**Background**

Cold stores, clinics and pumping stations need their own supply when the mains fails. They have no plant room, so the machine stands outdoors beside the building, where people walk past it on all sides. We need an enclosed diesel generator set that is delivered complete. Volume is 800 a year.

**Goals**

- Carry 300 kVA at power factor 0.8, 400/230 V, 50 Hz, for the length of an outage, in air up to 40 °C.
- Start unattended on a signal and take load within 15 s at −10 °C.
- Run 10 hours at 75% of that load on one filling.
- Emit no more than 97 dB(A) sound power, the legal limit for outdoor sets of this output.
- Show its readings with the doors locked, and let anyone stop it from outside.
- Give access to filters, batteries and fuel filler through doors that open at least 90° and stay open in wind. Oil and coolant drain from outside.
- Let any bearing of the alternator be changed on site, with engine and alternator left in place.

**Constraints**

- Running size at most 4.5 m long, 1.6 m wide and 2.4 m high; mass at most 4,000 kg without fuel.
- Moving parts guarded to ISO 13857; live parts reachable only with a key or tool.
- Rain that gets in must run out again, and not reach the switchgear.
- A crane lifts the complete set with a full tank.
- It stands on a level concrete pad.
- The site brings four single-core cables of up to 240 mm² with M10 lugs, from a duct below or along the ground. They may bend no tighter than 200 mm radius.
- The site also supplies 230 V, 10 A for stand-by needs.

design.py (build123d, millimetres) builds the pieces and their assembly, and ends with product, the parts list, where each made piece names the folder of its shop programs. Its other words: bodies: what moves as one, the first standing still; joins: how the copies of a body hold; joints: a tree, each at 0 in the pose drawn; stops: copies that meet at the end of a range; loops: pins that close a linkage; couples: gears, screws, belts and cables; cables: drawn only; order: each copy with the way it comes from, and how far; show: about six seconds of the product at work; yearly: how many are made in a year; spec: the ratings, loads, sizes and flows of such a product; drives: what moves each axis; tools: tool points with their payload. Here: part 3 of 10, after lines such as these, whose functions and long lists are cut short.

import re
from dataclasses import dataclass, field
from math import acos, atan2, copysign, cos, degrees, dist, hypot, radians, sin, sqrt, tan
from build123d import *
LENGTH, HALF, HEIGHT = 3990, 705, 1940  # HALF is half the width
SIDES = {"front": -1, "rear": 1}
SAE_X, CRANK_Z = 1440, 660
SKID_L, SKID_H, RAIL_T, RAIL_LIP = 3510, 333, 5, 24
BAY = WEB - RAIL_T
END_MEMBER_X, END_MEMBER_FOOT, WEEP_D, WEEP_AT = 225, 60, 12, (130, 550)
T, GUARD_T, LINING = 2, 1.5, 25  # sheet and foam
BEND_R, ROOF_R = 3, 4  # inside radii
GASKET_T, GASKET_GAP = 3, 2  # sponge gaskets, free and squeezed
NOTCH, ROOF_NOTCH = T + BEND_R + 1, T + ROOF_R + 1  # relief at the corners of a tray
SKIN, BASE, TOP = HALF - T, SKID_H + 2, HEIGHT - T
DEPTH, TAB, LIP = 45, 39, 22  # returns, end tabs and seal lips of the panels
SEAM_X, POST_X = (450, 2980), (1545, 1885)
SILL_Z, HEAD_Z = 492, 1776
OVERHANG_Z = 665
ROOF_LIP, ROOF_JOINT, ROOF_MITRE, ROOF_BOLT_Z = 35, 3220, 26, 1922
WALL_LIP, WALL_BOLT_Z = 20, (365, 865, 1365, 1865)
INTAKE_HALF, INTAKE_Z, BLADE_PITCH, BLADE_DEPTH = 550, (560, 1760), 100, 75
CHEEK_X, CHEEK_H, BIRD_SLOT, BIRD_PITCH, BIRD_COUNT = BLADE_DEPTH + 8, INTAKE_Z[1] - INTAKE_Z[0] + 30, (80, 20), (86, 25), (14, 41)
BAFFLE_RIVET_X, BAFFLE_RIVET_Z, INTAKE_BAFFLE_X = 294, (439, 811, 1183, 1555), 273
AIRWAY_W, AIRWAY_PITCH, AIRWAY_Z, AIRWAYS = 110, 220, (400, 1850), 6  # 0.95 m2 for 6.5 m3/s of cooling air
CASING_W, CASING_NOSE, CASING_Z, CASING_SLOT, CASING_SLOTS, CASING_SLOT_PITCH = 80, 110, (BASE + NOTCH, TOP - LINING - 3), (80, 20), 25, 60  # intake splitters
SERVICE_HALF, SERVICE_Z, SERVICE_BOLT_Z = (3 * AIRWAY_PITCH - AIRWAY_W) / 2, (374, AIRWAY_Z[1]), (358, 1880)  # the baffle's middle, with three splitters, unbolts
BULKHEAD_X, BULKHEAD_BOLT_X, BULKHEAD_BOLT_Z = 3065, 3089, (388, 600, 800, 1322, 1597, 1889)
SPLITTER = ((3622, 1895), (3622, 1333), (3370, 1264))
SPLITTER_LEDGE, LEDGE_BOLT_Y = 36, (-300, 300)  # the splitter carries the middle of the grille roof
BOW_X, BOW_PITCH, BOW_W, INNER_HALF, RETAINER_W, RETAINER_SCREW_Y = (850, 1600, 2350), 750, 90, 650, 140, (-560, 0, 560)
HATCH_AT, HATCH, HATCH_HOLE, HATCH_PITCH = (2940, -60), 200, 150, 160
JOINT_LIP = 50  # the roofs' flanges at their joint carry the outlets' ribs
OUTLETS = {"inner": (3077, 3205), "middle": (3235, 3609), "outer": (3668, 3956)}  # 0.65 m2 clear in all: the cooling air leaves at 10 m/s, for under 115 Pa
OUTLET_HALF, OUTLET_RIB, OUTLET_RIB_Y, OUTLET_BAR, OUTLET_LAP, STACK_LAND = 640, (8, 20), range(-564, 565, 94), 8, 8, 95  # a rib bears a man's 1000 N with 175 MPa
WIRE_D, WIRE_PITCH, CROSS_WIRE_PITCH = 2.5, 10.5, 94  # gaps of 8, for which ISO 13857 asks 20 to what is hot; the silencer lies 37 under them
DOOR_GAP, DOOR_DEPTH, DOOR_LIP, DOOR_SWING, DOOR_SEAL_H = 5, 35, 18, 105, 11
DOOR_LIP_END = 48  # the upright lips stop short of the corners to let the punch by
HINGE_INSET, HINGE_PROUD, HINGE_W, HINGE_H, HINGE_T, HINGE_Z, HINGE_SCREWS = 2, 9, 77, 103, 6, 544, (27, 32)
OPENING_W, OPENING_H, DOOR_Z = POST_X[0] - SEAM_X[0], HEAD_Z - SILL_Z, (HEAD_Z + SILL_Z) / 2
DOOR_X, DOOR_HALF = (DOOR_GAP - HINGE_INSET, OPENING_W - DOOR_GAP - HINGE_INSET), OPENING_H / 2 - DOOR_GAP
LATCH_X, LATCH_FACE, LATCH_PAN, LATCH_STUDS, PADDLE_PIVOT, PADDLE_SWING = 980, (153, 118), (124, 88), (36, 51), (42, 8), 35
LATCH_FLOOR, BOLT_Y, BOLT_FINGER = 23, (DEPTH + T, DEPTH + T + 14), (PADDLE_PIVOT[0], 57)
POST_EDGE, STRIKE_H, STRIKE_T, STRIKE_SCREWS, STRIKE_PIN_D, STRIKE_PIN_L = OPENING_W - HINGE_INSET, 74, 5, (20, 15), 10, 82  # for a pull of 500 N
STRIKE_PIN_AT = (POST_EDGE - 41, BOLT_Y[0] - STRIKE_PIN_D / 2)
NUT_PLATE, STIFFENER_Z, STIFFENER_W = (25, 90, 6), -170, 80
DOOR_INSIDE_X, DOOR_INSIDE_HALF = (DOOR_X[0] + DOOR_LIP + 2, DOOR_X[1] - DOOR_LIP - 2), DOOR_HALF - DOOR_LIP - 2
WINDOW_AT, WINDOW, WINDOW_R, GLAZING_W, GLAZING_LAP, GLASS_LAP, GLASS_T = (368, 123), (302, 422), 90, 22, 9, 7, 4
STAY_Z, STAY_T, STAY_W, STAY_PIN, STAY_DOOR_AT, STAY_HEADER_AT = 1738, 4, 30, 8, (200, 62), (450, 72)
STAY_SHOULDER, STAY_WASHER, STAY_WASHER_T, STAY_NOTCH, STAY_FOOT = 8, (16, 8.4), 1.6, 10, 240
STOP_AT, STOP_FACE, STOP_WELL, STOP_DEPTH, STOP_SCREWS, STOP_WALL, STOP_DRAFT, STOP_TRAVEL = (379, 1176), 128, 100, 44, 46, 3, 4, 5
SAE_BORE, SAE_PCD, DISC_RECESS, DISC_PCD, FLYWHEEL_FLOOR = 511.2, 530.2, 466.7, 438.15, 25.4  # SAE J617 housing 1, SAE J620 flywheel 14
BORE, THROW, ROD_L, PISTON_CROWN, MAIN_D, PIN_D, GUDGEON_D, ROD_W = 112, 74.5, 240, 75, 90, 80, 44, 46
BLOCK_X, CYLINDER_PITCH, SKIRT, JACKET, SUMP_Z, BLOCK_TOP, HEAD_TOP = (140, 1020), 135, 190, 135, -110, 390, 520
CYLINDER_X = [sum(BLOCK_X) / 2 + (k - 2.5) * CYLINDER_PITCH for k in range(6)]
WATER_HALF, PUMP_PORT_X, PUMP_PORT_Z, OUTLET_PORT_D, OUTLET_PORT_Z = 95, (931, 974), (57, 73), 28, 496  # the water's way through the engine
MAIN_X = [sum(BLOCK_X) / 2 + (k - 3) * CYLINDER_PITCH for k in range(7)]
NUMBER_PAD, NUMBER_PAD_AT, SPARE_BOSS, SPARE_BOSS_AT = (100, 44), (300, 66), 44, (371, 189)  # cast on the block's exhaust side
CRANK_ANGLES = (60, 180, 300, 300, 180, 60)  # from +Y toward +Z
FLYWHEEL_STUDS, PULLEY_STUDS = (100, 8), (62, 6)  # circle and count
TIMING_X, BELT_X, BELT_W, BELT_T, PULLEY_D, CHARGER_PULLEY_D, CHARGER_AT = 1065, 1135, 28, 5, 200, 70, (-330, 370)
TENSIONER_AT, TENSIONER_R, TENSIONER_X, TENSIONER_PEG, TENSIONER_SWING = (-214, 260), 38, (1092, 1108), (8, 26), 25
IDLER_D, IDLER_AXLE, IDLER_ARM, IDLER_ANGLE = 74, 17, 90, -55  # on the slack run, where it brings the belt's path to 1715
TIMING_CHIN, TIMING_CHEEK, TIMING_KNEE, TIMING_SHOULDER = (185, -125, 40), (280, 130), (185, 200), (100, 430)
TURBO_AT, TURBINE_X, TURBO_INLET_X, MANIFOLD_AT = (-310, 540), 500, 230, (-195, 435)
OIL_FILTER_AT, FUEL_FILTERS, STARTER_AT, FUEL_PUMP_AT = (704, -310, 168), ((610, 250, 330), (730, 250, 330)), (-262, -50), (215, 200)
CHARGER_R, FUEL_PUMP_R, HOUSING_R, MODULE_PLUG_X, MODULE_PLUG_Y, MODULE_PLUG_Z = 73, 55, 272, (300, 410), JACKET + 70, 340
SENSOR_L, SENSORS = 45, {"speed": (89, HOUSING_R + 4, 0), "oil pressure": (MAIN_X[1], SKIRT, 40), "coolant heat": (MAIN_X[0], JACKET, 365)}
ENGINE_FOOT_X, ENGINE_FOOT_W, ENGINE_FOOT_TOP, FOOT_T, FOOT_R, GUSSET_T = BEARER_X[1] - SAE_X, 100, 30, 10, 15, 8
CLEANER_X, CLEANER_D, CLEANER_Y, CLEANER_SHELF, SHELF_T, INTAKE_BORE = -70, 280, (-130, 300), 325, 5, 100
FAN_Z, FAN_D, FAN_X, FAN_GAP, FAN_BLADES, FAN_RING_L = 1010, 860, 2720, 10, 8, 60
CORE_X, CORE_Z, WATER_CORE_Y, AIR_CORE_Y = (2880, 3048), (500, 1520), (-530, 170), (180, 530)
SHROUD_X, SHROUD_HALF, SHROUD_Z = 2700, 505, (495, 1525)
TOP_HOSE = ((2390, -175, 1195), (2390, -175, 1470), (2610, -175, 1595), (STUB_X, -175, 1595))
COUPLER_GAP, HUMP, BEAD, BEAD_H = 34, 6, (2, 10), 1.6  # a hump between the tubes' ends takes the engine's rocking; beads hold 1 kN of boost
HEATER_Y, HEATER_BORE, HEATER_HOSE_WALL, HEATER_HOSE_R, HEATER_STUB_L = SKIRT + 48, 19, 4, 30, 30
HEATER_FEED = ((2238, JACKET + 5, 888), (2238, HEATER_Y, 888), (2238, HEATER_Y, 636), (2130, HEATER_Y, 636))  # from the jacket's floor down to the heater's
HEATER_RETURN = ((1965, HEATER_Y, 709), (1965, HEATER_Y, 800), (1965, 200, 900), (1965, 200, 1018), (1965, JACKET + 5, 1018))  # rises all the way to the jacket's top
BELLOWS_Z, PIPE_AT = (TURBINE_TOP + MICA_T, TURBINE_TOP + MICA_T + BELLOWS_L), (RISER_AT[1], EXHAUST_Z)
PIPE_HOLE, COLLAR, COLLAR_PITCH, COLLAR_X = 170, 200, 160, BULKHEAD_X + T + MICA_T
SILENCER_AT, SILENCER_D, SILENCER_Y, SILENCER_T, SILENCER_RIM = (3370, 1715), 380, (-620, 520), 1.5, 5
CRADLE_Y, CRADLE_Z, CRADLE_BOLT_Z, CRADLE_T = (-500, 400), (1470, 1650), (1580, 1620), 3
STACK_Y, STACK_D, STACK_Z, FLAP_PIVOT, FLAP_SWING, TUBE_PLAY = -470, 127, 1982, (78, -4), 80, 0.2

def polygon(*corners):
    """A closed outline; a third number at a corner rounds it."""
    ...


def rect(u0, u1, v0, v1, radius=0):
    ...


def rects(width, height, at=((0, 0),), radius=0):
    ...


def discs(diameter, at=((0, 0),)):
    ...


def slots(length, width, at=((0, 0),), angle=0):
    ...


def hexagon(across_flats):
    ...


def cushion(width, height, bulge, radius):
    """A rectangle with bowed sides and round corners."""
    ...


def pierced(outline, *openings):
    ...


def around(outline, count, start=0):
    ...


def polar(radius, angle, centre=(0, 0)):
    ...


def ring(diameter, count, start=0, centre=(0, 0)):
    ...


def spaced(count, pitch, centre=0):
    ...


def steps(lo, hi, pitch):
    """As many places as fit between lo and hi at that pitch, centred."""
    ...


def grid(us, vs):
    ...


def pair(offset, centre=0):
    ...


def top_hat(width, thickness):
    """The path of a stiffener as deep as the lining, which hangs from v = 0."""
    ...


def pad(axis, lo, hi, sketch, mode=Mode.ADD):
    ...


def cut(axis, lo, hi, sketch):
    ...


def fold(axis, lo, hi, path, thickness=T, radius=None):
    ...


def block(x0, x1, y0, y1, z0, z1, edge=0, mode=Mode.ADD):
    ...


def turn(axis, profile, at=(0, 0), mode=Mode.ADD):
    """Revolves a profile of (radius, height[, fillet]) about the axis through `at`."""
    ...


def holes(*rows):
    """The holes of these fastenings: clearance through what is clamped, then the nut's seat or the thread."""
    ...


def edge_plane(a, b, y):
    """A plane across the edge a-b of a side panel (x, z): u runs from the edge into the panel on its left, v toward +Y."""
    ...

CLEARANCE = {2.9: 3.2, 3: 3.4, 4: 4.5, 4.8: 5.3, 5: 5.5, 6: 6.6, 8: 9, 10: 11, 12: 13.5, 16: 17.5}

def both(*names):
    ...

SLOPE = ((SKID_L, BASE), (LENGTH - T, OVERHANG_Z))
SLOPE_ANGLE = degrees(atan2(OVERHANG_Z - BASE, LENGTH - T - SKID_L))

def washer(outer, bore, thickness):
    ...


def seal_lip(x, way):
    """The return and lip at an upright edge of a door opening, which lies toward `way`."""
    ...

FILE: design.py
def make_header():
    with BuildPart() as header:
        fold("x", SEAM_X[0] + NOTCH, SEAM_X[1] - NOTCH, [(-SKIN + DEPTH, TOP), (-SKIN, TOP), (-SKIN, HEAD_Z), (-SKIN + DEPTH - T, HEAD_Z), (-SKIN + DEPTH - T, HEAD_Z - LIP)])
        fold("z", HEAD_Z + NOTCH, TOP - NOTCH, [(SEAM_X[0], -SKIN + TAB), (SEAM_X[0], -SKIN), (SEAM_X[1], -SKIN), (SEAM_X[1], -SKIN + TAB)])
        holes("front roof header", "front header left", "front header right", "front post head")
    return header.part


def make_sill():
    with BuildPart() as sill:
        fold("x", SEAM_X[0] + NOTCH, SEAM_X[1] - NOTCH, [(-SKIN + DEPTH, BASE), (-SKIN, BASE), (-SKIN, SILL_Z), (-SKIN + DEPTH - T, SILL_Z), (-SKIN + DEPTH - T, SILL_Z + LIP)])
        fold("z", BASE + NOTCH, SILL_Z - NOTCH, [(SEAM_X[0], -SKIN + TAB), (SEAM_X[0], -SKIN), (SEAM_X[1], -SKIN), (SEAM_X[1], -SKIN + TAB)])
        holes("front foot sill", "front sill left", "front sill right", "front post foot")
    return sill.part


def make_post():
    left, right = POST_X
    with BuildPart() as post:
        fold("z", SILL_Z + NOTCH, HEAD_Z - NOTCH, [(left, -SKIN + TAB), (left, -SKIN), (right, -SKIN), (right, -SKIN + TAB)])
        fold("x", left + NOTCH, right - NOTCH, [(-SKIN + TAB, SILL_Z), (-SKIN, SILL_Z), (-SKIN, HEAD_Z), (-SKIN + TAB, HEAD_Z)])
        seal_lip(left, -1)
        seal_lip(right, 1)
        cut("x", left, right, slots(CLEARANCE[5] + 2, CLEARANCE[5], grid([STRIKE_SCREWS[0] - SKIN], pair(STRIKE_SCREWS[1], DOOR_Z))))  # the strikes are set in these
        holes("front post foot", "front post head")
    return post.part


def make_intake_wall():
    top = TOP - GASKET_GAP
    with BuildPart() as wall:
        fold("z", BASE + NOTCH, HEIGHT - ROOF_LIP - 1, [(WALL_LIP, -HALF), (T, -HALF), (T, HALF), (WALL_LIP, HALF)])
        pad("x", T, 2 * T, rect(-HALF + NOTCH, HALF - NOTCH, BASE + NOTCH, top - NOTCH))
        for s in SIDES.values():
            pad("x", T, 2 * T, rect(s * (INNER_HALF + T), s * (HALF - NOTCH), top - NOTCH, TOP - 1))
        fold("y", -INNER_HALF, INNER_HALF, [(DEPTH, BASE), (T, BASE), (T, top), (DEPTH, top)])
        cut("x", T, 2 * T, rect(-INTAKE_HALF, INTAKE_HALF, *INTAKE_Z, 10))
        holes(*both("intake wall"), "roof intake end")
    return wall.part


def make_louvre_blade():
    with BuildPart() as blade:
        fold("y", -INTAKE_HALF, INTAKE_HALF, [(NOTCH + T, 0), (NOTCH + T, 18), (BLADE_DEPTH, BLADE_PITCH - 14), (BLADE_DEPTH, BLADE_PITCH + 4)], GUARD_T)
    return blade.part


def make_louvre_cheek():
    with BuildPart() as cheek:
        fold("z", *pair(CHEEK_H / 2), [(2 * T, INTAKE_HALF + 30), (2 * T, INTAKE_HALF), (CHEEK_X, INTAKE_HALF)])
    return cheek.part


def make_bird_screen():
    x, y = CHEEK_X + 2 * GUARD_T, INTAKE_HALF + T + GUARD_T
    heights, across = map(spaced, BIRD_COUNT, BIRD_PITCH)
    with BuildPart() as screen:
        fold("z", *pair(CHEEK_H / 2), [(x - LIP - NOTCH, -y), (x, -y), (x, y), (x - LIP - NOTCH, y)], GUARD_T)
        cut("x", CHEEK_X, CHEEK_X + 3 * GUARD_T, rects(*BIRD_SLOT[::-1], grid(across, heights)))
    return screen.part


def airways(count):
    return rects(AIRWAY_W, AIRWAY_Z[1] - AIRWAY_Z[0], grid(spaced(count, AIRWAY_PITCH), [sum(AIRWAY_Z) / 2]), 10)


def make_intake_baffle():
    x, y = INTAKE_BAFFLE_X, SKIN - T
    with BuildPart() as baffle:
        fold("z", BASE + NOTCH, TOP - LINING, [(x + TAB, -y), (x, -y), (x, y), (x + TAB, y)])
        fold("y", -BAY, BAY, [(END_MEMBER_X - DEPTH, BASE), (x + T, BASE), (x + T, BASE + LIP)])
        cut("x", x, x + T, airways(AIRWAYS))
        cut("x", x, x + T, rect(*pair(SERVICE_HALF + AIRWAY_W), *SERVICE_Z, 5))
        holes(*both("intake baffle"), "service panel")
    return baffle.part


def make_service_panel():
    """Comes out by the intake end, after the intake wall, so that the alternator's cowl and end bracket can be drawn to reach the bearing"""
    with BuildPart() as panel:
        pad("x", INTAKE_BAFFLE_X - T, INTAKE_BAFFLE_X, pierced(rect(*pair(SERVICE_HALF), *CASING_Z, 5), airways(2)))
        holes("service panel")
    return panel.part


def splitter_section():
    half = CASING_W / 2
    return [(INTAKE_BAFFLE_X, -half), (CASING_NOSE + half, -half, BEND_R), (CASING_NOSE, 0, BEND_R), (CASING_NOSE + half, half, BEND_R), (INTAKE_BAFFLE_X, half)]


def make_intake_splitter():
    """Stands between two airways; sound enters its wool by the slots"""
    flange, middle = (AIRWAY_PITCH - AIRWAY_W) / 2, (CASING_NOSE + CASING_W / 2 + INTAKE_BAFFLE_X) / 2
    with BuildPart() as casing:
        fold("z", *CASING_Z, [(INTAKE_BAFFLE_X, -flange), *splitter_section(), (INTAKE_BAFFLE_X, flange)], GUARD_T)
        cut("y", -flange, flange, rects(*CASING_SLOT, grid([middle], spaced(CASING_SLOTS, CASING_SLOT_PITCH, sum(CASING_Z) / 2))))
    return casing.part


def make_splitter_wool():
    with BuildPart() as wool:
        pad("z", *CASING_Z, polygon(*splitter_section()))
    return wool.part


def make_bulkhead():
    x, y, top = BULKHEAD_X, SKIN - T, TOP - GASKET_GAP
    with BuildPart() as bulkhead:
        fold("z", BASE + NOTCH, top - NOTCH, [(x + DEPTH, -y), (x, -y), (x, y), (x + DEPTH, y)])
        fold("y", -INNER_HALF, INNER_HALF, [(x + T, top - LIP), (x + T, top), (x - LIP, top)])
        fold("y", -BAY, BAY, [(x + DEPTH, BASE), (x, BASE), (x, BASE + LIP)])
        cut("x", x, x + T, rect(-SHROUD_HALF, SHROUD_HALF, *CORE_Z, 10))
        cut("x", x, x + T, discs(PIPE_HOLE, [PIPE_AT]))
        holes(*both("bulkhead", "tie bulkhead"), "cradle bulkhead", "collar")
    return bulkhead.part


def make_bulkhead_gasket():
    """Keeps the radiator's hot air from coming back under the roof"""
    with BuildPart() as gasket:
        pad("z", TOP - GASKET_GAP, TOP - GASKET_GAP + GASKET_T, rect(BULKHEAD_X - LIP, BULKHEAD_X - LIP + 18, -INNER_HALF, INNER_HALF))
    return gasket.part


def make_splitter():
    y, (x, shoulder) = SKIN - T, SPLITTER[0]
    with BuildPart() as splitter:
        fold("y", -y + NOTCH, y - NOTCH, SPLITTER)
        fold("y", *pair(INNER_HALF), [(x + SPLITTER_LEDGE, TOP), (x - T, TOP), (x - T, shoulder - LIP)])
        for a, b, start, end in ((SPLITTER[1], SPLITTER[0], 0, DEPTH), (SPLITTER[2], SPLITTER[1], NOTCH, 0)):
            fold(edge_plane(a, b, 0), start, dist(a, b) - end, [(TAB, -y), (0, -y), (0, y), (TAB, y)])
        holes(*both("splitter"), "cradle splitter", "roof splitter")
    return splitter.part


def make_discharge_wall():
    x = LENGTH - T
    with BuildPart() as wall:
        fold("y", -SKIN, SKIN, [polar(NOTCH, SLOPE_ANGLE, SLOPE[0]), SLOPE[1], (x, TOP - NOTCH)])
        fold("y", -INNER_HALF, INNER_HALF, [(SKID_L - DEPTH, BASE), *SLOPE, (x, TOP), (x - LIP, TOP)])
        holes(*both("discharge wall", "slope"), "roof discharge end")
    return wall.part


def roof_blank(end, way):
    """A roof sheet from its outer end to the joint, which lies toward `way`."""
    low, joint = HEIGHT - ROOF_LIP, ROOF_JOINT - way * 0.25
    with BuildPart() as roof:
        fold("x", end, joint, [(-HALF, low), (-HALF, HEIGHT), (HALF, HEIGHT), (HALF, low)], radius=ROOF_R)
        cut("z", TOP, HEIGHT, rect(joint - way * ROOF_NOTCH, joint, *pair(INNER_HALF + T)))
        fold("y", *pair(INNER_HALF), [(joint, HEIGHT - JOINT_LIP), (joint, HEIGHT), (joint - way * DEPTH, HEIGHT)], radius=ROOF_R)
        for s in SIDES.values():
            cut("y", s * SKIN, s * HALF, polygon((joint, low), (joint, low + ROOF_MITRE), (joint - way * ROOF_MITRE, low)))
    return roof.part


def air_outlet(name):
    """The sheet stays as a bar over each rib, and as a land round the stack and on to the outlet's end, where no rib can pass"""
    near, far = OUTLETS[name]
    return pierced(rect(near, far, *pair(OUTLET_HALF)), *[rect(near, far, *pair(OUTLET_BAR / 2, y)) for y in OUTLET_RIB_Y], rect(SILENCER_AT[0] - STACK_LAND, OUTLETS["middle"][1], *pair(OUTLET_RIB_Y.step, STACK_Y)))


def outlet_span(name):
    return OUTLETS[name][0] - OUTLET_LAP, OUTLETS[name][1] + OUTLET_LAP


def outlet_rib(name):
    with BuildPart() as rib:
        pad("x", *outlet_span(name), rects(*OUTLET_RIB))
    return rib.part


def make_inner_outlet_rib():
    return outlet_rib("inner")


def make_middle_outlet_rib():
    return outlet_rib("middle")


def make_outer_outlet_rib():
    return outlet_rib("outer")


def outlet_mesh(name):
    """Lies on the roof and keeps fingers, leaves and birds out."""
    wires, cross_wires = steps(*outlet_span(name), WIRE_PITCH), steps(*pair(OUTLET_HALF + LIP), CROSS_WIRE_PITCH)
    gaps = grid(*[[(a + b) / 2 for a, b in zip(line, line[1:])] for line in (wires, cross_wires)])
    at_stack = [(x, y) for x, y in gaps if max(abs(x - SILENCER_AT[0]), abs(y - STACK_Y)) < STACK_LAND - WIRE_PITCH / 2]
    width, length = WIRE_PITCH - WIRE_D, CROSS_WIRE_PITCH - WIRE_D
    with BuildPart() as panel:
        pad("z", HEIGHT, HEIGHT + WIRE_D, rect(wires[0] - WIRE_D / 2, wires[-1] + WIRE_D / 2, *pair(cross_wires[-1] + WIRE_D / 2)))
        if at_stack:
            (near, front), (far, back) = min(at_stack), max(at_stack)
            cut("z", HEIGHT, HEIGHT + WIRE_D, rect(near - width / 2, far + width / 2, front - length / 2, back + length / 2))
        cut("z", HEIGHT, HEIGHT + WIRE_D, rects(width, length, [gap for gap in gaps if gap not in at_stack]))
    return panel.part


def make_inner_outlet_mesh():
    return outlet_mesh("inner")


def make_middle_outlet_mesh():
    return outlet_mesh("middle")


def make_outer_outlet_mesh():
    return outlet_mesh("outer")


def make_roof():
    """It has no lip at the intake end, so that the intake wall and the service panel draw out from under it"""
    with BuildPart() as roof:
        add(roof_blank(0, 1))
        cut("z", TOP, HEIGHT, discs(HATCH_HOLE, [HATCH_AT]))
        holes(*both("roof end", "roof header", "roof joint"), "roof intake end", "hatch")
        cut("z", TOP, HEIGHT, air_outlet("inner"))
    return roof.part


def make_grille_roof():
    with BuildPart() as roof:
        add(roof_blank(LENGTH - ROOF_NOTCH, -1))
        fold("y", *pair(HALF - ROOF_NOTCH), [(LENGTH, HEIGHT - ROOF_LIP), (LENGTH, HEIGHT), (LENGTH - DEPTH, HEIGHT)], radius=ROOF_R)
        holes(*both("roof grille"), "roof discharge end", "roof splitter")
        cut("z", TOP, HEIGHT, discs(STACK_D + 12, [(SILENCER_AT[0], STACK_Y)]))
        for name in ("middle", "outer"):
            cut("z", TOP, HEIGHT, air_outlet(name))
    return roof.part


def make_roof_bow():
    with BuildPart() as bow:
        fold("y", -INNER_HALF, INNER_HALF, [(BOW_X[-1] + x, TOP + z) for x, z in top_hat(BOW_W, T)])
        holes("retainers", "hanger")
    return bow.part


def make_lining_retainer():
    """Screwed under a bow, it holds the edges of the roof's foam if the glue lets go."""
    with BuildPart() as strip:
        pad("z", TOP - LINING - GUARD_T, TOP - LINING, rects(RETAINER_W, 2 * INNER_HALF, [(BOW_X[-1], 0)], 10))
        holes("retainers", "hanger")
    return strip.part


def make_roof_hatch():
    with BuildPart() as hatch:
        pad("z", HEIGHT + GASKET_GAP, HEIGHT + GASKET_GAP + T, rects(HATCH, HATCH, [HATCH_AT], 15))
        holes("hatch")
    return hatch.part


def sponge_gasket(outline, *openings):
    """Sponge, stuck under a face at z = 0"""
    with BuildPart() as sponge:
        pad("z", -GASKET_T, 0, pierced(outline, *openings))
    return sponge.part


def make_hatch_gasket():
    return sponge_gasket(rects(HATCH, HATCH, radius=15), discs(HATCH_HOLE), discs(CLEARANCE[6], grid(pair(HATCH_PITCH / 2), pair(HATCH_PITCH / 2))))


def lining(axis, face, way, outline, *openings):
    """Acoustic foam on a panel's face"""
    with BuildPart() as foam:
        pad(axis, face, face + way * LINING, pierced(outline, *openings))
    return foam.part


def make_roof_lining():
    return lining("z", TOP, -1, rects(BOW_PITCH - BOW_W - 10, 2 * INNER_HALF))


def make_exhaust_lining():
    """Mineral wool, over turbocharger and elbow."""
    return make_roof_lining()


def make_hatch_lining():
    """Mineral wool, over the exhaust's level run."""
    return lining("z", TOP, -1, rect(BOW_X[-1] + BOW_W / 2 + 5, BULKHEAD_X - LIP - 5, -INNER_HALF, INNER_HALF), rects(HATCH + 30, HATCH, [HATCH_AT]))


def make_end_panel_lining():
    return lining("y", -SKIN + T, 1, rect(DEPTH + 10, INTAKE_BAFFLE_X - 5, SILL_Z, TOP - DEPTH))


def make_sill_lining():
    return lining("y", -SKIN + T, 1, rect(SEAM_X[0] + DEPTH, SEAM_X[1] - DEPTH, BASE + LIP, SILL_Z - LIP))


def make_post_lining():
    return lining("y", -SKIN + T, 1, rect(POST_X[0] + NOTCH, POST_X[1] - NOTCH, SILL_Z + 80, HEAD_Z - 80), rects(2 * LIP, STRIKE_H, grid(POST_X, [DOOR_Z])))


def make_discharge_lining():
    left, right, under = BULKHEAD_X + DEPTH + 5, LENGTH - DEPTH, SPLITTER[2][1] - LINING
    outline = polygon((left, SILL_Z), (SKID_L + 130, SILL_Z), (right, OVERHANG_Z + 40), (right, TOP - DEPTH), (SPLITTER[0][0] + 30, TOP - DEPTH), (SPLITTER[0][0] + 30, under), (left, under))
    return lining("y", -SKIN + T, 1, outline)


def make_wall_lining():
    return lining("x", LENGTH - 2 * T, -1, rect(-INNER_HALF, INNER_HALF, OVERHANG_Z + 30, TOP - DEPTH))


def make_slope_lining():
    return lining(Plane(Pos(SKID_L, 0, BASE) * Rot(0, -SLOPE_ANGLE, 0)), T, 1, rect(LINING, dist(*SLOPE) - LINING, -INNER_HALF, INNER_HALF))


def make_baffle_lining():
    return lining("x", INTAKE_BAFFLE_X + T, 1, rect(SERVICE_HALF + AIRWAY_W, AIRWAYS * AIRWAY_PITCH / 2, *CASING_Z), airways(AIRWAYS))


def make_service_panel_lining():
    return lining("x", INTAKE_BAFFLE_X, 1, rect(*pair((AIRWAY_PITCH - AIRWAY_W) / 2), SERVICE_Z[0] + NOTCH, SERVICE_Z[1] - NOTCH))


def make_splitter_lining():
    """Mineral wool, since the silencer warms this sheet; it stands back from the cradles' nuts."""
    return lining("x", SPLITTER[0][0], 1, rect(-INNER_HALF, INNER_HALF, SPLITTER[1][1] + NOTCH, SPLITTER[0][1]), *[rect(*pair(85, y + 25), CRADLE_Z[0] - 60, CRADLE_Z[1] + 60, 40) for y in CRADLE_Y])


def stop_well():
    r = STOP_WELL / 2
    with BuildPart() as well:
        turn("z", [(0, STOP_WALL), (r + 2, STOP_WALL), (r, 0), (r - STOP_DRAFT, -STOP_DEPTH, 6), (0, -STOP_DEPTH)])
    return well.part


def make_stop_recess():
    r = STOP_WELL / 2 + STOP_WALL
    with BuildPart() as recess:
        pad("z", 0, STOP_WALL, pierced(cushion(STOP_FACE, STOP_FACE, 7, 18), discs(CLEARANCE[5], grid(pair(STOP_SCREWS), pair(STOP_SCREWS)))))
        turn("z", [(0, 0), (r, 0), (r - STOP_DRAFT, -STOP_DEPTH - STOP_WALL, 9), (0, -STOP_DEPTH - STOP_WALL)])
        add(stop_well(), mode=Mode.SUBTRACT)
        cut("z", -STOP_DEPTH - STOP_WALL, -STOP_DEPTH, discs(22.5))  # IEC 60947-5-1, 22 mm hole
    return recess.part


def make_stop_gasket():
    return sponge_gasket(cushion(STOP_FACE, STOP_FACE, 7, 18), discs(STOP_WELL + 2 * STOP_WALL + 1), discs(CLEARANCE[5], grid(pair(STOP_SCREWS), pair(STOP_SCREWS))))

def make_stop_switch():
    with BuildPart() as switch:
        turn("z", [(0, -14), (11, -14), (11, 0), (30, 0), (30, 1), (15, 1), (15, 15), (6.1, 15), (6.1, -2), (0, -2)])
    return switch.part


def make_stop_contacts():
    with BuildPart() as contacts:
        turn("z", [(0, -20), (16, -20), (16, -STOP_WALL), (11, -STOP_WALL), (11, -16), (0, -16)])
        block(-15, 15, -21, 21, -55, -20, edge=2)
    return contacts.part


def make_stop_button():
    rim = 15 + STOP_TRAVEL
    with BuildPart() as button:
        turn("z", [(0, STOP_TRAVEL - 2), (6, STOP_TRAVEL - 2), (6, rim), (20, rim), (20, rim + 11, 5), (9, rim + 15), (0, rim + 15)])
    return button.part


# ================================================================ Doors
def window_outline(inset):
    return rects(WINDOW[0] - 2 * inset, WINDOW[1] - 2 * inset, [WINDOW_AT], WINDOW_R - inset)


def make_door():
    (near, far), h = DOOR_X, DOOR_HALF
    with BuildPart() as door:
        fold("x", near + NOTCH, far - NOTCH, [(DOOR_DEPTH, DOOR_LIP - h), (DOOR_DEPTH, -h), (0, -h), (0, h), (DOOR_DEPTH, h), (DOOR_DEPTH, h - DOOR_LIP)])
        fold("z", *pair(h - NOTCH), [(near, DOOR_DEPTH - NOTCH), (near, 0), (far, 0), (far, DOOR_DEPTH - NOTCH)])
        fold("z", *pair(h - DOOR_LIP_END), [(near + DOOR_LIP, DOOR_DEPTH), (near, DOOR_DEPTH), (near, 0), (far, 0), (far, DOOR_DEPTH), (far - DOOR_LIP, DOOR_DEPTH)])
        cut("y", 0, T, rects(LATCH_PAN[0] + 1, LATCH_PAN[1] + 1, [(LATCH_X, 0)], 10))
        cut("y", 0, T, discs(CLEARANCE[5], grid(pair(LATCH_STUDS[0], LATCH_X), pair(LATCH_STUDS[1]))))
        holes("front left hinges")
    return door.part


def make_window_door():
    with BuildPart() as door:
        add(make_door())
        cut("y", 0, T, window_outline(GLAZING_LAP))
    return door.part


def make_door_stiffener():
    with BuildPart() as stiffener:
        fold("x", *DOOR_INSIDE_X, [(T - y, z) for z, y in top_hat(STIFFENER_W, GUARD_T)], GUARD_T)
    return stiffener.part


def make_nut_plate():
    """Backs a hinge's leaf, behind the sheet"""
    with BuildPart() as plate:
        pad("y", 0, NUT_PLATE[2], pierced(rects(*NUT_PLATE[:2], radius=NUT_PLATE[2]), discs(6, grid([0], pair(HINGE_SCREWS[1])))))
    return plate.part


def door_lining(way, *openings):
    """The foam above the stiffener, or below it."""
    reliefs = [rect(LATCH_X - 80, OPENING_W, -70, 70), rects(90, 110, [(0, way * HINGE_Z)]), rect(0, STAY_DOOR_AT[0] + STAY_FOOT / 2 + 10, *pair(55, DOOR_INSIDE_HALF))]
    return lining("y", T, 1, rect(*DOOR_INSIDE_X, STIFFENER_Z + way * (STIFFENER_W / 2 + 2), way * DOOR_INSIDE_HALF), *reliefs, *openings)


def make_door_lining():
    return door_lining(1)


def make_lower_door_lining():
    return door_lining(-1)


def make_window_door_lining():
    return door_lining(1, window_outline(-10))


def make_door_seal():
    """The strike is set to squeeze it by 3. Its moulded corners rise to meet the door's upright edges where their lips stop short."""
    middle = OPENING_W / 2 - HINGE_INSET
    with BuildPart() as seal:
        pad("y", DEPTH - T - DOOR_SEAL_H, DEPTH - T, pierced(rects(OPENING_W - 16, OPENING_H - 16, [(middle, 0)], 16), rects(OPENING_W - 42, OPENING_H - 42, [(middle, 0)], 3)))
        corners = grid(pair(OPENING_W / 2 - 12, middle), pair(DOOR_HALF - (DOOR_LIP + DOOR_LIP_END) / 2))
        pad("y", DOOR_DEPTH - NOTCH - 3, DEPTH - T, rects(18, DOOR_LIP_END - DOOR_LIP, corners))
    return seal.part


def make_glazing_rubber():
    with BuildPart() as rubber:
        pad("y", -7, T + 7, pierced(window_outline(0), window_outline(GLAZING_W)))
        fillet(rubber.edges().filter_by(Axis.Y, reverse=True), 4)
        cut("y", 0, T, pierced(window_outline(-1), window_outline(GLAZING_LAP)))
        cut("y", *pair(GLASS_T / 2, T / 2), window_outline(GLAZING_W - GLASS_LAP))
    return rubber.part


def make_window():
    with BuildPart() as pane:
        pad("y", *pair(GLASS_T / 2, T / 2), window_outline(GLAZING_W - GLASS_LAP))
    return pane.part


def hinge_leaf(way, knuckles):
    pad("y", -HINGE_T, 0, pierced(polygon((way * 10, -HINGE_H / 2), (way * HINGE_W / 2, -HINGE_H / 2, 9), (way * HINGE_W / 2, HINGE_H / 2, 9), (way * 10, HINGE_H / 2)),
                                  discs(CLEARANCE[6], grid([way * HINGE_SCREWS[0]], pair(HINGE_SCREWS[1])))))
    for lo, hi in knuckles:
        pad("z", lo, hi, polygon((0, -HINGE_PROUD - 7), (way * 18, -HINGE_T), (way * 18, -1), (0, -1)))
        pad("z", lo, hi, discs(2 * HINGE_PROUD - 1, [(0, -HINGE_PROUD)]))


def make_hinge_frame_leaf():
    with BuildPart() as leaf:
        hinge_leaf(-1, [(-HINGE_H / 2, -25), (25, HINGE_H / 2)])
        pad("z", -25, 25, discs(8, [(0, -HINGE_PROUD)]))
    return leaf.part


def make_hinge_door_leaf():
    with BuildPart() as leaf:
        hinge_leaf(1, [pair(24.9)])
        cut("z", -25, 25, discs(8.1, [(0, -HINGE_PROUD)]))
    return leaf.part


def make_latch_housing():
    floor, (px, py) = LATCH_FLOOR, PADDLE_PIVOT
    stop = px - (floor + 3 - py) * tan(radians(PADDLE_SWING)) - 4 / cos(radians(PADDLE_SWING))
    with BuildPart() as housing:
        pad("y", -7, -GASKET_GAP, cushion(*LATCH_FACE, 7, 26))
        fillet(housing.edges().group_by(Axis.Y)[0], 4.5)
        pad("y", -GASKET_GAP, floor + 3, rects(*LATCH_PAN, radius=10))
        pad("y", -GASKET_GAP, 12, discs(5, grid(pair(LATCH_STUDS[0]), pair(LATCH_STUDS[1]))))
        cut("y", -7, floor, rects(LATCH_PAN[0] - 12, LATCH_PAN[1] - 12, radius=6))
        cut("y", floor, floor + 3, rect(stop, px + 4, -11, 11))
        cut("z", -42, 42, discs(6.1, [PADDLE_PIVOT]))
    return housing.part


def make_latch_gasket():
    return sponge_gasket(cushion(*LATCH_FACE, 7, 26), rects(*LATCH_PAN, radius=10), discs(5, grid(*map(pair, LATCH_STUDS))))


def make_latch_paddle():
    px = PADDLE_PIVOT[0]
    with BuildPart() as paddle:
        pad("z", -36, 36, polygon((-30, -6, 2), (px + 8, -6, 5), (px + 8, 14, 5), (px - 8, 14, 3), (px - 14, 3), (-30, 1, 2)))
        pad("z", -41.9, 41.9, discs(6, [PADDLE_PIVOT]))
        pad("z", -6, 6, polygon((px - 4, 10), (px + 4, 10), (px + 4, 30), (px + 1.5, 42), (px + 1.5, 55), (px - 1.5, 55), (px - 1.5, 42), (px - 4, 30)))
        pad("z", -6, 6, discs(10, [BOLT_FINGER]))
        cut("y", -6, 0, discs(16))
    return paddle.part


def make_latch_case():
    with BuildPart() as case:
        pad("y", LATCH_FLOOR + 3, BOLT_Y[1] + 3, rect(-12, 60, -15, 15, 3))
        cut("y", LATCH_FLOOR + 3, BOLT_Y[1] + 3, rect(2, 50, -11, 11))
        cut("x", -12, 60, rect(BOLT_Y[0] - 0.1, BOLT_Y[1] + 0.1, -10.1, 10.1))
    return case.part


def make_latch_bolt():
    (face, back), tip = BOLT_Y, STRIKE_PIN_AT[0] + 9 - LATCH_X
    with BuildPart() as bolt:
        pad("z", -10, 10, polygon((-12, face), (tip, face), (tip, face + 1), (tip - 13, back), (-12, back)))
        cut("y", face, back, rects(10.2, 12.4, [(BOLT_FINGER[0], 0)]))
    return bolt.part


def make_lock_barrel():
    with BuildPart() as barrel:
        pad("y", -7.5, 0, discs(16))
        cut("y", -7.5, -3, rects(2, 9))
    return barrel.part


def make_strike():
    """Screwed inside the post's return; its two ears reach round the seal's lip and hold the pin that the bolt drops behind."""
    (x, y), back, half = STRIKE_PIN_AT, POST_EDGE + T + STRIKE_T, STRIKE_H / 2
    flat, eye = half - 2 * STRIKE_T - 1, STRIKE_PIN_D / 2 + STRIKE_T + 1
    with BuildPart() as strike:
        fold("y", DEPTH + 1, DEPTH + LIP, [(back - LIP, -half), (back, -half), (back, half), (back - LIP, half)], STRIKE_T, STRIKE_T)
        pad("x", back - STRIKE_T, back, polygon((NOTCH + T, -flat, 4), (DEPTH + 1, -flat), (DEPTH + 1, flat), (NOTCH + T, flat, 4)))
        for z in (-half, half - STRIKE_T):
            pad("z", z, z + STRIKE_T, polygon((back - LIP, DEPTH + 1), (back - LIP, DEPTH + LIP), (x - eye, DEPTH + LIP, 6), (x - eye, y - eye, 8), (x + eye, y - eye, 8), (x + eye + 1, DEPTH + 1, 4)))
        cut("z", -half, half, discs(STRIKE_PIN_D + 0.3, [STRIKE_PIN_AT]))
        holes("front left strike")
    return strike.part


def make_strike_pin():
    with BuildPart() as pin:
        pad("z", *pair(STRIKE_PIN_L / 2), discs(STRIKE_PIN_D))
    return pin.part


STAY_SHUT = dist(STAY_DOOR_AT, STAY_HEADER_AT)
STAY_ARM = Vector(STAY_DOOR_AT) + Vector(0, HINGE_PROUD)
STAY_OPEN = (STAY_ARM.rotate(Axis.Z, -DOOR_SWING) - Vector(STAY_HEADER_AT) - Vector(0, HINGE_PROUD)).length


def make_stay():
    """With the door open it is pushed aside, so that the notch before the slot's end takes the pin and holds the door against wind."""
    width, notch = STAY_PIN + 0.3, [(STAY_OPEN - 2 * STAY_PIN, STAY_NOTCH / 2)]
    with BuildPart() as stay:
        pad("z", 0, STAY_T, slots(STAY_OPEN + STAY_W, STAY_W, [(STAY_OPEN / 2, 0)]))
        pad("z", 0, STAY_T, rects(2 * STAY_W, STAY_W + STAY_NOTCH, notch, STAY_W / 2))
        for opening in (discs(width), slots(STAY_OPEN - STAY_SHUT + 20 + width, width, [((STAY_OPEN + STAY_SHUT - 20) / 2, 0)]), slots(STAY_NOTCH + width, width, notch, 90)):
            cut("z", 0, STAY_T, opening)
    return stay.part


def stay_bracket(path):
    """A long foot spreads the stay's pull along the thin panel; the arm narrows to the pin."""
    (tip, _), (back, _), _ = path
    with BuildPart() as bracket:
        fold("x", *pair(STAY_FOOT / 2), path, STAY_T)
        for s in (-1, 1):
            cut("z", -STAY_T, 0, polygon((s * 20, tip), (s * STAY_FOOT / 2, tip), (s * STAY_FOOT / 2, back + 28)))
        cut("z", -STAY_T, 0, discs(6.2))
    return bracket.part


def make_door_stay_bracket():
    back = T - STAY_DOOR_AT[1]
    return stay_bracket([(15, -STAY_T), (back, -STAY_T), (back, 36)])


def make_header_stay_bracket():
    back = DEPTH - STAY_HEADER_AT[1]
    return stay_bracket([(15, 0), (back, 0), (back, STAY_Z + 2 - HEAD_Z)])


def make_stay_screw():
    head = STAY_SHOULDER + 5.5
    with BuildPart() as screw:
        turn("z", [(0, -13), (3, -13), (3, 0), (STAY_PIN / 2, 0), (STAY_PIN / 2, STAY_SHOULDER), (6.5, STAY_SHOULDER), (6.5, head), (0, head)])
        cut("z", head - 3.5, head, hexagon(4))
    return screw.part


def make_friction_washer():
    return washer(*STAY_WASHER, STAY_WASHER_T)


def make_wave_washer():
    """Presses the friction washers on the stay, which damps the door and keeps the notch on its pin."""
    return washer(*STAY_WASHER, 0.5)


# ================================================================ Engine: one bought unit; its valve gear, gear train and oil galleries are left out
def engine_points(points):
    return [(x - SAE_X, y, z - CRANK_Z) for x, y, z in points]


def symmetric(*half):
    return polygon(*half, *[(-c[0], *c[1:]) for c in half[::-1]])


def stub(axis, at, root, tip, diameter, depth=15, wall=3.5):
    """A hose stub, bored on into what it stands on."""
    pad(axis, root, tip, discs(diameter, [at]))
    cut(axis, root - copysign(depth, tip - root), tip, discs(diameter - 2 * wall, [at]))


def bead(diameter):
    """A hose bead, SAE J1231, on a tube that begins at z = 0."""
    r, (start, end) = diameter / 2, BEAD
    with BuildPart() as ridge:
        turn("z", [(r - 1, start), (r, start), (r + BEAD_H, start + 3, 1.5), (r + BEAD_H, end - 3, 1.5), (r, end), (r - 1, end)])
    return ridge.part


def water_space():
    return pierced(rect(BLOCK_X[0] + 25, BLOCK_X[1] - 25, *pair(WATER_HALF), 20), discs(BORE + 16, grid(CYLINDER_X, [0])))


def make_engine_block():
    ribs = symmetric((SKIRT, SUMP_Z), (SKIRT, 90, 40), (JACKET, 200, 40), (JACKET, BLOCK_TOP))
    with BuildPart() as casting:
        pad("x", *BLOCK_X, symmetric((SKIRT - 14, SUMP_Z), (SKIRT - 14, 88, 40), (JACKET - 16, 198, 40), (JACKET - 16, BLOCK_TOP)))
        for lo, hi in [(BLOCK_X[0], MAIN_X[0] + 15), *[pair(15, x) for x in MAIN_X[1:-1]], (ENGINE_FOOT_X - ENGINE_FOOT_W / 2, BLOCK_X[1])]:
            pad("x", lo, hi, ribs)
        block(*BLOCK_X, -SKIRT, SKIRT, SUMP_Z, SUMP_Z + 22)
        block(*BLOCK_X, -JACKET, JACKET, 290, BLOCK_TOP)
        pad("y", -JACKET, JACKET, discs(56, grid(CYLINDER_X, [245])))
        pad("y", -SKIRT - 2, 20 - SKIRT, rects(*NUMBER_PAD, [NUMBER_PAD_AT], 6))
        pad("y", -JACKET - 12, 25 - JACKET, rects(SPARE_BOSS, SPARE_BOSS, [SPARE_BOSS_AT], 5))
        cut("y", -JACKET - 12, 4 - JACKET, discs(10, [SPARE_BOSS_AT]))
        for x in CYLINDER_X:
            cut("x", *pair(52.5, x), symmetric((155, SUMP_Z), (155, 85), (90, 185)))
        cut("z", 125, BLOCK_TOP, discs(BORE, grid(CYLINDER_X, [0])))
        cut("x", *BLOCK_X, discs(MAIN_D + 0.1))
        cut("x", *PUMP_PORT_X, polygon((-SKIRT, PUMP_PORT_Z[0]), (-163, PUMP_PORT_Z[0]), (-163, 88), (-70, 230), (-98, 230), (-181, 88), (-181, PUMP_PORT_Z[1]), (-SKIRT, PUMP_PORT_Z[1])))
        cut("z", 215, BLOCK_TOP - 18, water_space())
        cut("z", BLOCK_TOP - 18, BLOCK_TOP, discs(16, grid(MAIN_X[1:-1], pair(WATER_HALF - 20))))
        for x, _, z in engine_points((HEATER_FEED[0], HEATER_RETURN[-1])):
            stub("y", (x, z), JACKET - 16, JACKET + HEATER_STUB_L, HEATER_BORE, 30, 1.5)
        holes(*both("engine foot"), "heater", "shield brackets")
    return casting.part


def make_cylinder_head():
    with BuildPart() as head:
        pad("z", BLOCK_TOP, HEAD_TOP, rect(*BLOCK_X, -JACKET, JACKET, 15))
        pad("x", BLOCK_X[0], BLOCK_X[0] + 12, pierced(symmetric((60, HEAD_TOP), (36, HEAD_TOP + 190, 30)), discs(40, [(0, HEAD_TOP + 155)])))
        cut("z", BLOCK_TOP, BLOCK_TOP + 18, discs(16, grid(MAIN_X[1:-1], pair(WATER_HALF - 20))))
        cut("z", BLOCK_TOP + 18, HEAD_TOP - 8, water_space())
        cut("y", -JACKET, -WATER_HALF, discs(OUTLET_PORT_D, [(engine_points(TOP_HOSE)[0][0], OUTLET_PORT_Z)]))
    return head.part


def make_valve_cover():
    near, far, top = BLOCK_X[0] + 20, BLOCK_X[1] - 20, HEAD_TOP + 150
    with BuildPart() as cover:
        pad("z", HEAD_TOP, top, rect(near + 14, far - 14, -108, 108, 40))
        fillet(cover.edges().group_by(Axis.Z)[-1], 30)
        pad("z", HEAD_TOP, HEAD_TOP + 14, rect(near, far, -128, 128, 30))
        pad("z", HEAD_TOP, HEAD_TOP + 22, discs(14, grid(CYLINDER_X, pair(118))))
        pad("z", top, top + 30, discs(70, [(CYLINDER_X[4], 0)]))
        cut("z", HEAD_TOP, top - 15, rect(near + 24, far - 24, -98, 98, 30))
    return cover.part


def make_sump():
    near, far, step, floor = BLOCK_X[0] + 10, BLOCK_X[1] - 10, 830, -370
    with BuildPart() as sump:
        pad("y", -160, 160, polygon((near, SUMP_Z), (near + 20, floor, 40), (step, floor, 40), (step + 50, -250, 30), (far, -250, 40), (far, SUMP_Z)))
        pad("z", SUMP_Z - 12, SUMP_Z, rect(*BLOCK_X, 4 - SKIRT, SKIRT - 4, 15))
        pad("y", -185, -160, discs(30, [(step - 50, floor + 32)]))
        cut("y", -152, 152, polygon((near + 8, SUMP_Z), (near + 28, floor + 8, 32), (step - 6, floor + 8, 32), (step + 44, -242, 38), (far - 8, -242, 32), (far - 8, SUMP_Z)))
    return sump.part


def make_flywheel_housing():
    back = BLOCK_X[0]
    with BuildPart() as housing:
        turn("x", [(66, 0), (282, 0), (282, 40), (HOUSING_R, 46), (HOUSING_R, back, 18), (66, back)])
        pad("x", 70, back, discs(140, [STARTER_AT]))
        pad("y", HOUSING_R - 8, SENSORS["speed"][1], discs(36, [SENSORS["speed"][::2]]))
        pad("z", 250, CLEANER_SHELF, rect(36, back - 10, -85, 85, 12))
        cut("x", 0, back - 20, discs(SAE_BORE))
        holes("housing", "shelf")
    return housing.part


def timing_outline(gap=0):
    """The timing cover's outline, or the line that runs `gap` outside it."""
    with BuildSketch() as outline:
        add(polygon((-TIMING_CHIN[0], *TIMING_CHIN[1:]), TIMING_CHIN, (*TIMING_CHEEK, 80), (TIMING_CHEEK[0], 260, 60), (*TIMING_SHOULDER, 60),
                    (-TIMING_SHOULDER[0], TIMING_SHOULDER[1], 60), (-TIMING_KNEE[0], TIMING_KNEE[1], 80)))
        if gap:
            offset(amount=gap)
    return outline.sketch


def make_timing_cover():
    fan = (0, FAN_Z - CRANK_Z)
    with BuildPart() as cover:
        pad("x", BLOCK_X[1], TIMING_X, timing_outline())
        turn("x", [(0, TIMING_X), (48, TIMING_X), (40, BELT_X - 22), (20, BELT_X - 22), (20, BELT_X + 40), (0, BELT_X + 40)], fan)
        cut("x", BLOCK_X[1], TIMING_X, discs(MAIN_D + 0.1))
        cut("x", BLOCK_X[1], TIMING_X - 12, discs(130))
    return cover.part


def make_crankshaft():
    with BuildSketch() as web:
        add(polygon((THROW, -52), (THROW, 52), (-50, 104, 10), (-112, 40, 60), (-112, -40, 60), (-50, -104, 10)))
        add(discs(104, [(THROW, 0)]))
    with BuildPart() as crank:
        pad("x", 100, TIMING_X + 10, discs(MAIN_D))
        pad("x", 100, BLOCK_X[0] - 0.1, discs(130))
        pad("x", BLOCK_X[1] + 0.1, BLOCK_X[1] + 30, discs(120))
        pad("x", 52, 100, discs(16, ring(*FLYWHEEL_STUDS)))
        pad("x", TIMING_X + 10, BELT_X, discs(14, ring(*PULLEY_STUDS)))
        for x, angle in zip(CYLINDER_X, CRANK_ANGLES):
            pad("x", *pair(50, x), around(web.sketch, 1, angle))
            cut("x", *pair(ROD_W / 2 + 0.1, x), pierced(discs(300), discs(PIN_D, [polar(THROW, angle)])))
    return crank.part


def make_flywheel():
    rim, floor, recess = FLYWHEEL_FLOOR - 8, FLYWHEEL_FLOOR, DISC_RECESS / 2
    with BuildPart() as wheel:
        turn("x", [(0, 52), (200, 52), (200, floor), (recess, floor), (recess, rim), (245, rim), (245, 78), (251, 78), (251, 100), (0, 100)])
        cut("x", 52, 100, discs(16, ring(*FLYWHEEL_STUDS)))
        holes("flywheel")
    return wheel.part


def sheave(diameter):
    r, (lo, hi) = diameter / 2, pair(BELT_W / 2 + 1, BELT_X)
    return [(r + 4, lo - 4), (r + 4, lo), (r, lo), (r, hi), (r + 4, hi), (r + 4, hi + 4)]


def make_damper_pulley():
    nose, rim = TIMING_X + 10, sheave(PULLEY_D)
    with BuildPart() as pulley:
        turn("x", [(0, nose), (140, nose, 4), (140, nose + 32, 4), (80, nose + 32), (80, rim[0][1]), *rim, (85, rim[-1][1]), (80, BELT_X), (0, BELT_X)])
        cut("x", nose, BELT_X, discs(14, ring(*PULLEY_STUDS)))
    return pulley.part


def make_fan_pulley():
    face, rim = FAN_X - SAE_X, sheave(PULLEY_D)
    with BuildPart() as pulley:
        turn("x", [(0, BELT_X + 40.1), (20.05, BELT_X + 40.1), (20.05, BELT_X - 21.9), (45, BELT_X - 21.9), (45, rim[0][1]), *rim, (42, rim[-1][1], 10), (42, face - 28, 8), (66, face - 28), (66, face), (0, face)], (0, FAN_Z - CRANK_Z))
        holes("fan")
    return pulley.part


def make_charging_alternator():
    back, front = 900, BELT_X - 25
    with BuildPart() as case:
        turn("x", [(0, back), (66, back, 12), (66, back + 30), (CHARGER_R, back + 30), (CHARGER_R, front - 40), (60, front - 10, 8), (28, front), (8.55, front), (8.55, front - 40), (0, front - 40)], CHARGER_AT)
        for x in steps(back + 45, front - 55, 16):
            cut("x", *pair(3, x), pierced(discs(150, [CHARGER_AT]), discs(138, [CHARGER_AT])))
        pad("x", back - 14, back, discs(10, [(CHARGER_AT[0] - 30, CHARGER_AT[1] - 20)]))
        block(back + 40, back + 110, *pair(18, CHARGER_AT[0]), CHARGER_AT[1] - 85, CHARGER_AT[1] - 60)
    return case.part


def make_charging_pulley():
    rim, shaft = sheave(CHARGER_PULLEY_D), BELT_X - 64.9
    with BuildPart() as pulley:
        turn("x", [(0, shaft), (8.5, shaft), (8.5, rim[0][1]), *rim, (12, rim[-1][1]), (12, rim[-1][1] + 10), (0, rim[-1][1] + 10)], CHARGER_AT)
    return pulley.part


IDLER_AT, PEG_AT = polar(IDLER_ARM, IDLER_ANGLE, TENSIONER_AT), polar(TENSIONER_PEG[1], 90, TENSIONER_AT)


def make_accessory_bracket():
    """Cradles the charging alternator, carries the tensioner, and fills the fan guard's opening between alternator and block"""
    (y, z), back = TENSIONER_AT, BLOCK_X[1]
    with BuildPart() as bracket:
        pad("x", back - 20, back, pierced(rect(CHARGER_AT[0] + 20, -JACKET, *pair(CHARGER_R, CHARGER_AT[1])), discs(2 * CHARGER_R, [CHARGER_AT])))
        pad("x", back, TIMING_X, rect(*pair(30, y), CHARGER_AT[1] - CHARGER_R, CHARGER_AT[1], 8))
        pad("x", TIMING_X - 30, TIMING_X, slots(120, 2 * TENSIONER_R + 4, [(y, z + 20)], 90))
        cut("x", TIMING_X - 8, TIMING_X, discs(TENSIONER_PEG[0] + 0.2, [PEG_AT]))
        holes("tensioner")
    return bracket.part


def make_tensioner_case():
    """Holds the spring, whose torque the peg takes"""
    with BuildPart() as case:
        turn("x", [(0, TIMING_X), (TENSIONER_R, TIMING_X), (TENSIONER_R, TENSIONER_X[0]), (12, TENSIONER_X[0]), (12, TENSIONER_X[1]), (0, TENSIONER_X[1])], TENSIONER_AT)
        pad("x", TIMING_X - 6, TIMING_X, discs(TENSIONER_PEG[0], [PEG_AT]))
        holes("tensioner")
    return case.part


def make_tensioner_arm():
    back, front, nose = TENSIONER_X[0] + 0.1, TENSIONER_X[1] - 0.1, BELT_X + BELT_W / 2
    with BuildPart() as arm:
        pad("x", back, front, slots(IDLER_ARM + 40, 40, [polar(IDLER_ARM / 2, IDLER_ANGLE, TENSIONER_AT)], IDLER_ANGLE))
        pad("x", back, front, discs(2 * TENSIONER_R, [TENSIONER_AT]))
        cut("x", back, front, discs(24.1, [TENSIONER_AT]))
        turn("x", [(0, front), (14, front), (14, nose - BELT_W - 3.1), (IDLER_AXLE / 2, nose - BELT_W - 3.1), (IDLER_AXLE / 2, nose + 3.1), (0, nose + 3.1)], IDLER_AT)
        pad("x", nose + 3.1, nose + 10, hexagon(24).moved(Pos(*IDLER_AT)))  # a spanner here lifts the idler off the belt
    return arm.part


def make_idler_pulley():
    """Smooth and without flanges, so that the belt slides off it first"""
    with BuildPart() as pulley:
        pad("x", *pair(BELT_W / 2 + 3, BELT_X), pierced(discs(IDLER_D, [IDLER_AT]), discs(IDLER_AXLE + 0.1, [IDLER_AT])))
    return pulley.part


def belt_outline(extra):
    wheels = [((0, 0), PULLEY_D / 2 + extra), ((0, FAN_Z - CRANK_Z), PULLEY_D / 2 + extra), (CHARGER_AT, CHARGER_PULLEY_D / 2 + extra), (IDLER_AT, extra - BELT_T - IDLER_D / 2)]  # the idler runs on the belt's back
    runs = []
    for (a, ra), (b, rb) in zip(wheels, wheels[1:] + wheels[:1]):
        normal = degrees(atan2(b[1] - a[1], b[0] - a[0]) - acos((ra - rb) / dist(a, b)))
        runs.append((polar(ra, normal, a), polar(rb, normal, b)))
    with BuildSketch() as outline:
        with BuildLine():
            for run, following in zip(runs, runs[1:] + runs[:1]):
                TangentArc(run[1], following[0], tangent=Line(*run) % 1)
        make_face()
    return outline.sketch


def make_belt():
    with BuildPart() as belt:
        pad("x", *pair(BELT_W / 2, BELT_X), pierced(belt_outline(BELT_T), belt_outline(0)))
    return belt.part


def make_piston():
    r = BORE / 2 - 0.05
    grooves = [p for z in (38, 48, 58) for p in ((r, z), (r - 1, z), (r - 1, z + 3), (r, z + 3))]
    with BuildPart() as piston:
        turn("z", [(0, -35), (r, -35), *grooves, (r, PISTON_CROWN), (36, PISTON_CROWN), (34, PISTON_CROWN - 18, 6), (0, PISTON_CROWN - 8)])
        cut("x", *pair(ROD_W / 2 + 0.1), pierced(rect(-46, 46, -35, 36), discs(GUDGEON_D)))
    return piston.part


def make_connecting_rod():
    with BuildPart() as rod:
        pad("x", -14, 14, symmetric((36, 30), (18, 85, 60), (15, ROD_L - 15)))
        for at, outer, bore in ((0, 112, PIN_D), (ROD_L, 62, GUDGEON_D)):
            pad("x", *pair(ROD_W / 2), discs(outer, [(0, at)]))
            cut("x", *pair(ROD_W / 2), discs(bore + 0.1, [(0, at)]))
    return rod.part


def make_exhaust_manifold():
    y, z = MANIFOLD_AT
    near, far = CYLINDER_X[0] - 45, CYLINDER_X[-1] + 45
    with BuildPart() as manifold:
        turn("x", [(0, near), (36, near, 16), (36, far, 16), (0, far)], MANIFOLD_AT)
        pad("y", -JACKET - 14, -JACKET, rects(84, 66, grid(CYLINDER_X, [z]), 14))
        pad("y", y, -JACKET, discs(52, grid(CYLINDER_X, [z])))
        block(*pair(42, TURBINE_X), TURBO_AT[0] - 40, y, z - 30, z + 5)
        cut("x", near + 12, far - 12, discs(56, [MANIFOLD_AT]))
        cut("y", y, -JACKET, discs(40, grid(CYLINDER_X, [z])))
    return manifold.part
